Subject: 48-port keystone patch panel for 19-inch racks

Hello,

We supply network installers, who ask us for an empty patch panel that they can fill with their own unshielded keystone jacks. Please design one that carries 48 jacks in two height units. We expect to sell 20,000 a year. It is a cheap product, and price decides most orders.

It goes on standard EIA-310 posts: 482.6 mm wide, 88.1 mm high at most, M6 or 10-32 screws at 465.1 x 76.2 mm, and 450 mm clear between the posts. The jacks go in from behind. A jack's nose is 14.5 mm wide and 16 mm high. It latches on two edges 19.4 to 19.6 mm apart and 1.4 mm thick, whose front side lies 8 mm behind the panel's face. An installer must be able to change one jack without disturbing its neighbours.

Plugs are pushed in with up to 30 N, and the panel may not bow more than 1 mm at the middle when that happens. Cords get snagged: a 75 N pull towards the aisle must neither free anything nor leave the panel bent. The panel works indoors at -10 to 60 °C. Any plastic must be rated UL 94 V-0. We want it black, with nothing standing proud of the front.

It ships empty, in a flat sleeve that we already stock and that takes panels up to 10.5 mm deep. To stay in our postage band, the panel may weigh 550 g at most.

The maker is a metal stamping firm with its own moulding shop. There is money for two production tools at most, and one person will do the assembly.

Regards,
Purchasing, network accessories

---

**What the brief comes down to**

The panel is a beam between two posts, with 48 holes in it. Two load cases size it, both at a middle port: 30 N rearward, for bow, and 75 N forward, for strength. The jack adds a difficulty: it shows at the face but latches 8 mm behind it, so the panel needs two working planes. Depth, mass and two tools limit how to get them.

**Decisions**

1. **Two rows of 24.** One row would leave 450 / 48 = 9.4 mm per jack, and a nose is 14.5 mm wide. Three rows of 16 would leave 29 mm of height per row, only 10 mm more than the latching edges need, for bars, front steel and fingers. Two rows at 44 mm leave room for all of these. At 18.3 mm pitch, 24 ports take 439 mm, inside the 450 mm between posts.

2. **A steel beam with plastic jack seats.**
   - *All plastic* loses on stiffness. Even a solid ABS slab 87 x 10.5 mm, with no ports, has 8,400 mm⁴. Holding the bow to 1 mm at 2,300 MPa takes about 27,000 mm⁴.
   - *Two steel plates*, one for the face and one for the latching edges, lose on mass. A rear plate of 438 x 76 x 1.5 mm with its openings weighs about 230 g, and the front one about 360 g even without any tabs. That is over 550 g before they are joined.
   - Steel therefore carries the load, and moulded holders supply the second plane. That makes one die and one mould.

3. **Plate section: 1.5 mm HC260LA steel with two 9 mm flanges.** Flat sheet with these windows would bow more than 20 mm. With the flanges, the section through a pair of windows has about 415 mm⁴, so the bow is 30 x 465³ / (48 x 210,000 x 415) = 0.7 mm. Under the pull, 75 x 465 / 4 = 8,700 N·mm on 62 mm³ gives 140 MPa at the flange edges, against a yield of at least 260. DC01 is cheaper but yields near 200, and the ears see up to 230 MPa locally, so it could stay slightly bent. Sheet of 1.2 mm would raise the 140 MPa to about 175 MPa and the bow to about 0.9 mm, too near the limit. Sheet of 2 mm would weigh about 555 g by itself. The flanges end just short of the holders' backs, which lie at 9.4 mm, so they add no depth.

4. **Six ports to a holder, eight holders.** ABS grows about 68 millionths per kelvin more than steel. From 20 to 60 °C the end port of a six-port holder, 45.75 mm from its middle, shifts 0.12 mm in its window. The play is 0.25 mm a side, or 0.18 mm after the powder coat. A twelve-port holder would shift 0.27 mm and jam. Single-port holders would mean 48 pressings per panel.

5. **Holders snap onto tabs folded from the windows.** Screws or glue would cost the one assembler too much time. A tab folds back above and below each window and ends in one or two hooks. Each holder has six snap rails, with two barbs each, which click in front of the hooks.
   - A rail bridges two ports: 32.5 mm long, 3.5 mm deep and 2 mm thick. It bows 0.57 mm over a coated hook, a strain of 12 x 0.57 x 2 / 32.5² = 1.3%. I estimate 1.8% locally at its rounded ends; ABS yields at 2 to 2.5%. A rail over one port, about 14 mm long, would reach nearly 7%.
   - Once home, the rails are unstressed, so warmth does not relax them.
   - Barbs overlap hooks by 0.5 mm. A 30 N push on the two barbs at one port, each with about 1.5 mm of flat contact, gives 20 MPa.
   - The hooks lie 0.5 mm behind the barbs. A rail twists as its barbs ride over, so they trail and need that space to click in.

6. **One stop forward, one grip up and down.** The holder's body bears on the back of the plate, which puts its faces level with the steel. The tabs end 0.2 mm short of the catch bars, so they never become a second stop. Four small crush ribs, on the end ports, are 0.04 mm tight on bare tabs and tighter on the coat. They centre the holder in height and keep it from rattling.

7. **It cannot go on upside down.** Upper tabs have two hooks and lower tabs one. Six lugs on the holder pass beside the lower tabs. If the holder is inverted, they butt on upper hooks 4.8 mm short of home.

8. **The jack's seat.** The mouth is 14.7 x 16.7 mm. The catch edges are about 19.5 mm apart after draft, and the bars are 1.4 mm thick, 8 mm behind the face. A pocket 3 mm long in front of each bar takes the jack's rib or latch. The band above the mouth is sloped inside, so that the nose can swing up under it. Each jack has its own seat and comes out by itself from the rear. A 5 x 1 mm slit also lets a blade reach the latch from the front. Under the pull, each bar carries 37.5 N over 14.7 mm: 37.5 x 14.7 / 12 on 1.96 mm³ gives 23 MPa.

**Making the pieces**

- **Front plate: progressive die, then black powder coat.** At 20,000 a year the die pays, and a press brake cannot fold 96 inner tabs. Each tab reaches only about 5.5 mm into its window in the flat, so the pair comes out of the window's own scrap. The inside bend radius is half the sheet thickness. The burr faces rearward, which gives the barbs the square edge of each hook. The flange bends stop short of the ears at a notch. The ears have 12 x 7 mm slots, which take either screw and hang the plate for coating.
- **Jack holder: injection moulded in V-0 ABS, 160,000 a year from one cavity.** The mould opens along the ports. One slide above and one below form the pockets and the backs of the rails and barbs. Draft is half a degree. The dividers are cored, which leaves walls of about 1.2 mm between ports. The floor of each seat also has two shallow grooves.
- **Bought parts: none.** Jacks and rack screws are the installer's.

**Assembly**

1. Stamp, form and coat the plate. The holders go in only after the oven.
2. Lay the plate face down.
3. Press on eight holders from behind, slits towards the top edge, until all six rails of each click. I estimate 95 N for a whole holder at once, or 30 N pair by pair.
4. Check flatness, and try a jack in end and middle ports.
5. Pack.

**Check against the brief**

| Target | Verdict |
|---|---|
| 48 jacks in 2U | Met |
| Rack fit | Met: 482.6 x 87 mm; 445 mm between the posts |
| Jack sizes | Met as drawn: edges about 19.5 mm apart, 1.4 mm thick, 8 mm back. Draft leaves only 0.04 mm to the 19.6 mm limit for moulding scatter, so the mould's gap has to be trimmed on first samples |
| Change one jack alone | Met, from the rear |
| Bow under 1 mm at 30 N | Met by calculation for the plate: 0.7 mm. A middle port moves further, which is open (see Weak spots) |
| 75 N pull, nothing freed or bent | Steel met by estimate: up to 230 MPa at the ears, against a yield of at least 260. Catch bars not assured at 60 °C, as their ends may yield (see Weak spots). Both to be tested, also at 60 °C |
| Depth 10.5 mm | Met: 9.4 mm, and under 10 mm with the coat and the holders' play |
| Mass 550 g | Met: about 505 g (plate about 417 g, eight holders about 80 g, coat about 8 g) |
| Black, nothing proud | Met: the coat leaves the holders slightly sunk |
| -10 to 60 °C | To be tested, with jacks fitted |
| UL 94 V-0 | Grade chosen; its rating at the thin walls is to be confirmed |
| Two tools, one assembler | Met: one die, one mould, no fasteners |
| Cheap | Not costed: the price per panel, with its share of both tools, is to be worked out before release |

**Weak spots**

- The pull is the tightest case. I estimate 175 to 230 MPa locally at the ears. HC260LA, a cold-rolled steel, yields at 260 MPa or more, 13% above the highest estimate, which is a thin margin for a rough sum. It also costs more than DC01, and the tight tab bends have to be tried in it before the die is cut. If the test still shows a bend, deeper flanges than the present 9 mm are the next change, with 1.5 mm left under the sleeve limit: a stiffer beam turns less at its ends, and so bends the ears less.
- A hard 90 N shove at a middle port would probably yield webs and flange necks locally.
- A plug feels more movement than the plate's bow. The holder first takes up 0.4 to 0.5 mm before its barbs bear, and an end port then flexes by an estimated 0.6 mm. Port 12, at the panel's middle, is such a port and moves 1.7 to 1.8 mm in all. The buyer must be asked whether the 1 mm limit covers this; if so, the holder needs a smaller gap at the hooks and more stiffness.
- The pull also squeezes the catch bars locally at their ends, by an estimated 43 to 50 MPa. ABS bears more in compression than in tension, but may yield there when warm. That belongs in the same test, with the panel at 60 °C, where ABS is weakest. If the bars stay deformed, the holder needs a stronger V-0 plastic, such as PC/ABS.

design.py (build123d, millimetres) builds the pieces and their assembly, and ends with product, the parts list, where each made piece names the folder of its shop programs. Its other words: joins: how the copies of a body hold; order: each copy with the way it comes from, and how far; stands: false if it is held, hung or bolted down; mounted: what a wall, door or bench holds; yearly: how many are made in a year; spec: the ratings, loads, sizes and flows of such a product; tools: tool points with their payload.

FILE: design.py
"""48-port blank keystone patch panel, 2U: a stamped steel plate with eight snap-in holders for six jacks each."""
from build123d import *


# Front plate. Origin: the middle of its face; y runs into the rack.
WIDTH, HEIGHT, DEPTH = 482.6, 87, 9  # EIA-310 width; the height lies within the 88.1 of 2U
SHEET = 1.5
BEND_R = 0.75  # inside
BEND_OUT = BEND_R + SHEET
EAR_R = 3
RACK_X, RACK_Z = 465.1, 76.2  # EIA-310 hole centres
EAR_SLOT_L, EAR_SLOT_W = 12, 7  # for M6 or 10-32 rack screws
FLANGE_L = 445  # passes between the posts, 450 apart
NECK_L, NECK_DEPTH = 439, 5.5  # the flange is notched beside each ear
CORNER_R = 0.75  # of the flanges
COLUMNS, ROWS = 24, 2
PORT_PITCH, ROW_PITCH = 18.3, 44
WINDOW_W, WINDOW_H, WINDOW_R = 15.2, 23.4, 0.5
TAB_W = 10
STEM_W, STEM_Y = 7, 2.4  # behind its bend a tab narrows to a stem
HEAD_W, HOOK_R = 12, 0.5  # over the hooks at the stem's end

# Jack holder. Origin: the middle of its six windows, in the plate's face.
GANG, HOLDER_GAP = 6, 0.4  # ports in a holder, and the gap to the next holder
HOLDER_L = GANG * PORT_PITCH - HOLDER_GAP
PLAY = 0.25  # a side in the window, for the powder coat and the scatter of die and mould
FACE_W, FACE_H = WINDOW_W - 2 * PLAY, WINDOW_H - 2 * PLAY
CHAMFER = 0.4  # leads the faces into the windows, and the jacks over the catch bars
DRAFT = 0.5
ROOT_R = 1  # at the ends of the catch bars and snap rails
WALL, CORE_W = 1.5, 1.2  # the dividers' ends, and their hollows
SILL = -10  # the level that the jack lies on
MOUTH_H = 16.7  # takes the keystone face, 14.5 x 16
CATCH_GAP, CATCH_Y, CATCH_T = 19.4, 8, 1.4  # keystone latching edges: apart, behind the face, thick
LINTEL, REAR = SILL + CATCH_GAP, CATCH_Y + CATCH_T
POCKET_Y = 5  # floor and roof end here, ahead of the jack's rib and latch
BAND_T = 1.8  # of the face above the mouth
LEAD_IN_L, LEAD_IN_H = 1.6, 1.2  # lets the jack's nose swing under that band
SLIT_W, SLIT_H, SLIT_Z = 5, 1, 9.8
GROOVE_PITCH, GROOVE_W = 5.5, 0.5
GROOVE_DEPTH = 0.3  # the floor's two cuts are shallow and run out to the rear, as no slide reaches them
RAIL_L, RAIL_Z, RAIL_T = 32.5, 14, 2  # a snap rail bridges each pair of ports, outside its tabs
BODY_H = 2 * (RAIL_Z + RAIL_T)
RELIEF_L, RELIEF_Z = 1.2, 11.2  # a cut across the pair's divider frees the rail
BARB_X, BARB_W = 4.2, 2  # from the middle of the rail, and wide
BITE, LAND = 0.5, 0.3  # a barb's reach over the hook's square burr-side edge, and its crest
HOOK_Y = POCKET_Y + 0.5  # so that the barbs, which trail as their rails twist, click whatever the coat and the scatter
TAB_DEPTH = CATCH_Y - 0.2  # clear of the catch bars, so that the plate's back is the only stop
RIB_R, RIB_TIP, CRUSH = 0.4, 0.05, 0.04  # crush ribs in the end ports, each tight on its tab by this and the coat
KEY_X, KEY_W, KEY_H, KEY_L = 15, 3.8, 1.5, 2  # lugs that butt on the upper hooks if the holder is upside down


def spread(count, pitch):
    """Places at even steps about 0."""
    return [(n - (count - 1) / 2) * pitch for n in range(count)]


# (x, z, side) of ports 1 to 48; side: the way to the other port of its pair
PORTS = [(x, z, (-1) ** n) for z in spread(ROWS, -ROW_PITCH) for n, x in enumerate(spread(COLUMNS, PORT_PITCH))]
HOLDER_PLACES = [Pos(x, 0, z) for z in spread(ROWS, -ROW_PITCH) for x in spread(COLUMNS // GANG, GANG * PORT_PITCH)]
SEATS = [Pos(x, 0, 0) for x in spread(GANG, PORT_PITCH)]
PAIRS = [Pos(x, 0, 0) for x in spread(GANG // 2, 2 * PORT_PITCH)]
BOTH_WAYS_UP = [Rot(0, 0, 0), Rot(0, 180, 0)]
FROM_EDGE = (Align.CENTER, Align.MIN)


def fold(width, depth):
    """A strip folded back from the face. It lies under z = 0 and leaves the face at z = -BEND_OUT."""
    with BuildPart() as strip:
        with BuildSketch(Plane.YZ):
            with Locations((BEND_OUT, -BEND_OUT)):
                Circle(BEND_OUT)
                Circle(BEND_R, mode=Mode.SUBTRACT)
                Rectangle(BEND_OUT, BEND_OUT, align=(Align.MAX, Align.MIN), mode=Mode.INTERSECT)
            with Locations((BEND_OUT, 0)):
                Rectangle(depth - BEND_OUT, SHEET, align=(Align.MIN, Align.MAX))
        extrude(amount=width / 2, both=True)
    return strip.part


def flange():
    """The top flange, with its outer face on z = 0."""
    neck = fold(NECK_L, NECK_DEPTH)
    with BuildPart() as rim:
        add(neck)
        with Locations((0, NECK_DEPTH, 0)):
            Box(FLANGE_L, DEPTH - NECK_DEPTH, SHEET, align=(*FROM_EDGE, Align.MAX))
        fillet(rim.edges().filter_by(Axis.Z).filter_by_position(Axis.Y, NECK_DEPTH, DEPTH), CORNER_R)
    return rim.part


def tab_outline(hooks):
    """Corners (x, y) of a tab behind its bend. hooks: the sides, -1 or 1, that have a hook."""
    hooked = [(STEM_W / 2, STEM_Y), (STEM_W / 2, HOOK_Y), (HEAD_W / 2, HOOK_Y), (HEAD_W / 2, TAB_DEPTH)]
    plain = [(STEM_W / 2, STEM_Y), (STEM_W / 2, TAB_DEPTH)]
    right, left = (hooked if side in hooks else plain for side in (1, -1))
    return right + [(-x, y) for x, y in reversed(left)]


def tab(hooks):
    """The tab under a window, with the face that guides the holder on z = 0."""
    strip = fold(TAB_W, STEM_Y)
    with BuildPart() as lug:
        add(strip)
        with BuildSketch():
            Polygon(*tab_outline(hooks), align=None)
        extrude(amount=-SHEET)
        corners = lug.edges().filter_by(Axis.Z).filter_by_position(Axis.Y, STEM_Y, TAB_DEPTH)
        fillet([edge for edge in corners if abs(edge.center().X) != TAB_W / 2], HOOK_R)
    return lug.part


def make_front_plate():
    rim, upper = flange(), Rot(0, 180, 0) * tab((1, -1))
    lower = {side: tab((side,)) for side in (1, -1)}  # one hook only, which leaves room for the holder's keys
    with BuildPart() as plate:
        with BuildSketch(Plane.XZ):
            RectangleRounded(WIDTH, HEIGHT, EAR_R)
            with GridLocations(RACK_X, RACK_Z, 2, 2):
                SlotOverall(EAR_SLOT_L, EAR_SLOT_W, mode=Mode.SUBTRACT)
            with GridLocations(PORT_PITCH, ROW_PITCH, COLUMNS, ROWS):
                RectangleRounded(WINDOW_W, WINDOW_H, WINDOW_R, mode=Mode.SUBTRACT)
                # The bends of tabs and flanges are lanced out of the face.
                Rectangle(TAB_W, WINDOW_H + 2 * BEND_OUT, mode=Mode.SUBTRACT)
            with GridLocations(0, HEIGHT, 1, 2):
                Rectangle(NECK_L, 2 * BEND_OUT, mode=Mode.SUBTRACT)
        extrude(amount=-SHEET)
        add([way * Pos(0, 0, HEIGHT / 2) * rim for way in BOTH_WAYS_UP])
        add([Pos(x, 0, z + WINDOW_H / 2) * upper for x, z, _ in PORTS])
        add([Pos(x, 0, z - WINDOW_H / 2) * lower[side] for x, z, side in PORTS])
    return plate.part


def across(y):
    """A sketch plane that lies so far behind the face; its normal points to the front."""
    return Plane.XZ.offset(-y)


def jack_room():
    """The room for a keystone jack: the seat, which widens to the rear, less the band over the mouth."""
    brow = SILL + MOUTH_H
    with BuildPart() as room:
        with BuildSketch(across(0)):
            with Locations((0, SILL)):
                Rectangle(FACE_W, CATCH_GAP, align=FROM_EDGE)
        extrude(amount=REAR - CHAMFER, dir=(0, 1, 0), taper=-DRAFT)
        extrude(room.faces().sort_by(Axis.Y)[-1], amount=CHAMFER, taper=-45)
        with BuildSketch(Plane.YZ):
            Polygon((0, brow), (BAND_T - LEAD_IN_L, brow), (BAND_T, brow + LEAD_IN_H), (BAND_T, FACE_H), (0, FACE_H), align=None)
        extrude(amount=FACE_W, both=True, mode=Mode.SUBTRACT)
        with BuildSketch(across(SHEET)):
            with Locations((0, SILL)), GridLocations(GROOVE_PITCH, 0, 2, 1):
                Rectangle(GROOVE_W, 2 * GROOVE_DEPTH)
        extrude(amount=REAR - SHEET, dir=(0, 1, 0), taper=-DRAFT)
    return room.part


def pockets(level):
    """Room for the latches or ribs of two jacks, from the given level upward, and the relief between them."""
    with BuildPart() as room:
        with BuildSketch(Plane.XY.offset(level)):
            with Locations((0, POCKET_Y)):
                Rectangle(PORT_PITCH, RELIEF_L, align=FROM_EDGE)
                Rectangle(CORE_W, CATCH_Y - POCKET_Y, align=FROM_EDGE)
        extrude(amount=BODY_H / 2, taper=-DRAFT)
        split(bisect_by=Plane.XY.offset(RELIEF_Z))
        with BuildSketch(Plane.XY.offset(level)):
            with Locations((0, POCKET_Y)), GridLocations(PORT_PITCH, 0, 2, 1):
                RectangleRounded(FACE_W, CATCH_Y - POCKET_Y, ROOT_R, align=FROM_EDGE)
        extrude(amount=BODY_H / 2, taper=-DRAFT)
    return room.part


def barbs():
    """The two barbs under an upper rail, with their ramps to the front."""
    crest, root = WINDOW_H / 2 + SHEET - BITE, RAIL_Z + RAIL_T / 2
    with BuildPart() as teeth:
        with BuildSketch(Plane.YZ.offset(BARB_X), Plane.YZ.offset(-BARB_X)):
            Polygon((SHEET, root), (SHEET, RAIL_Z), (POCKET_Y - LAND, crest), (POCKET_Y, crest), (POCKET_Y, root), align=None)
        extrude(amount=BARB_W / 2, both=True)
    return teeth.part


def make_jack_holder():
    room, teeth, upper, lower = jack_room(), barbs(), pockets(LINTEL), Rot(0, 180, 0) * pockets(-SILL)
    with BuildPart() as holder:
        # The body bears on the back of the plate, and its rear wall forms the catch bars.
        with BuildSketch(across(CATCH_Y)) as outline:
            RectangleRounded(HOLDER_L, BODY_H, ROOT_R)
        extrude(amount=CATCH_Y - SHEET, taper=DRAFT)
        extrude(outline.sketch, amount=CATCH_T, dir=(0, 1, 0), taper=DRAFT)
        # A channel for each pair of tabs; the wall outside it is the snap rail.
        with BuildSketch(across(POCKET_Y + ROOT_R)):
            with GridLocations(2 * PORT_PITCH, RAIL_Z + FACE_H / 2, GANG // 2, 2):
                SlotOverall(RAIL_L, RAIL_Z - FACE_H / 2)
        extrude(amount=POCKET_Y + ROOT_R, taper=-DRAFT, mode=Mode.SUBTRACT)
        # The dividers are cored out; every other one runs on as a post between two rails.
        with BuildSketch(across(SHEET)):
            for n, x in enumerate(spread(GANG - 1, PORT_PITCH)):
                with Locations((x, 0)):
                    SlotOverall((BODY_H if n % 2 else FACE_H) - 2 * WALL, CORE_W, rotation=90)
        extrude(amount=CATCH_Y - SHEET, dir=(0, 1, 0), taper=DRAFT, mode=Mode.SUBTRACT)
        # The faces stand in the windows.
        with BuildSketch(across(POCKET_Y + ROOT_R)):
            with Locations(*SEATS):
                RectangleRounded(FACE_W, FACE_H, WINDOW_R)
        extrude(amount=POCKET_Y + ROOT_R, taper=DRAFT)
        chamfer(holder.edges().group_by(Axis.Y)[0], CHAMFER)
        add([pair * way * teeth for pair in PAIRS for way in BOTH_WAYS_UP])
        # Crush ribs and keys
        with Locations(across(POCKET_Y)):
            with GridLocations((GANG - 1) * PORT_PITCH, WINDOW_H + 2 * (CRUSH - RIB_R), 2, 2):
                Cone(RIB_R, RIB_TIP, POCKET_Y - SHEET, align=(Align.CENTER, *FROM_EDGE))
            with Locations(*PAIRS), Locations((0, -FACE_H / 2)), GridLocations(2 * KEY_X, 0, 2, 1):
                Box(KEY_W, 2 * KEY_H, KEY_L, align=(Align.CENTER, *FROM_EDGE))
        add([pair * cut for pair in PAIRS for cut in (upper, lower)], mode=Mode.SUBTRACT)
        add([seat * room for seat in SEATS], mode=Mode.SUBTRACT)
        # The slit, through which a blade reaches the jack's latch
        with BuildSketch(across(0)):
            with Locations((0, SLIT_Z)), Locations(*SEATS):
                Rectangle(SLIT_W, SLIT_H)
        extrude(amount=POCKET_Y, dir=(0, 1, 0), taper=DRAFT, mode=Mode.SUBTRACT)
    return holder.part


if __name__ == "__main__":
    front_plate, jack_holder = make_front_plate(), make_jack_holder()
    centre = Location((0, 0, HEIGHT / 2))
    assembly = Compound(children=[
        centre * front_plate,  # Front plate-1
        *[centre * place * jack_holder for place in HOLDER_PLACES],  # Jack holder
    ])

HOLDERS = [f"Jack holder-{n + 1}" for n in range(len(HOLDER_PLACES))]
product = {
    "name": "48-port blank keystone patch panel, 2U",
    "yearly": 20000,
    "pieces": {
        "Front plate": {"folder": "front_plate", "material": "steel HC260LA", "finish": "black paint"},
        "Jack holder": {"folder": "jack_holder", "material": "ABS V0", "finish": "black plastic"},
    },
    "joins": [[holder, "Front plate-1", "snap"] for holder in HOLDERS],
    "order": [{"put": ["Front plate-1"]}, *[{"put": [holder], "from": [0, 1, 0], "travel": 2 * DEPTH} for holder in HOLDERS]],
    "stands": False,
    "mounted": ["Front plate-1"],
    "spec": {
        "size": [WIDTH, DEPTH, HEIGHT],
        "grams": 505,
        "mates": [["Front plate-1", "rack 19 2U"], ["Jack holder-1", "keystone hole"]],
        # The panel is lifted off after four rack screws are undone, which don't come with it
        "swap": {"pull": [0, -1, 0], "grip": "Front plate-1", "tools": True},
        # Both loads are brief, and reach ports 12 and 36 through a jack, which is sold apart
        "loads": [{"on": "Jack holder-2", "newtons": 30, "way": [0, 1, 0],  # a plug is pushed in
                   "at": [-PORT_PITCH / 2, CATCH_Y, (HEIGHT + ROW_PITCH) / 2]},
                  {"on": "Jack holder-6", "newtons": 75, "way": [0, -1, 0],  # a cord is pulled as hard as its plug holds
                   "at": [-PORT_PITCH / 2, REAR, (HEIGHT - ROW_PITCH) / 2]}],
    },
}
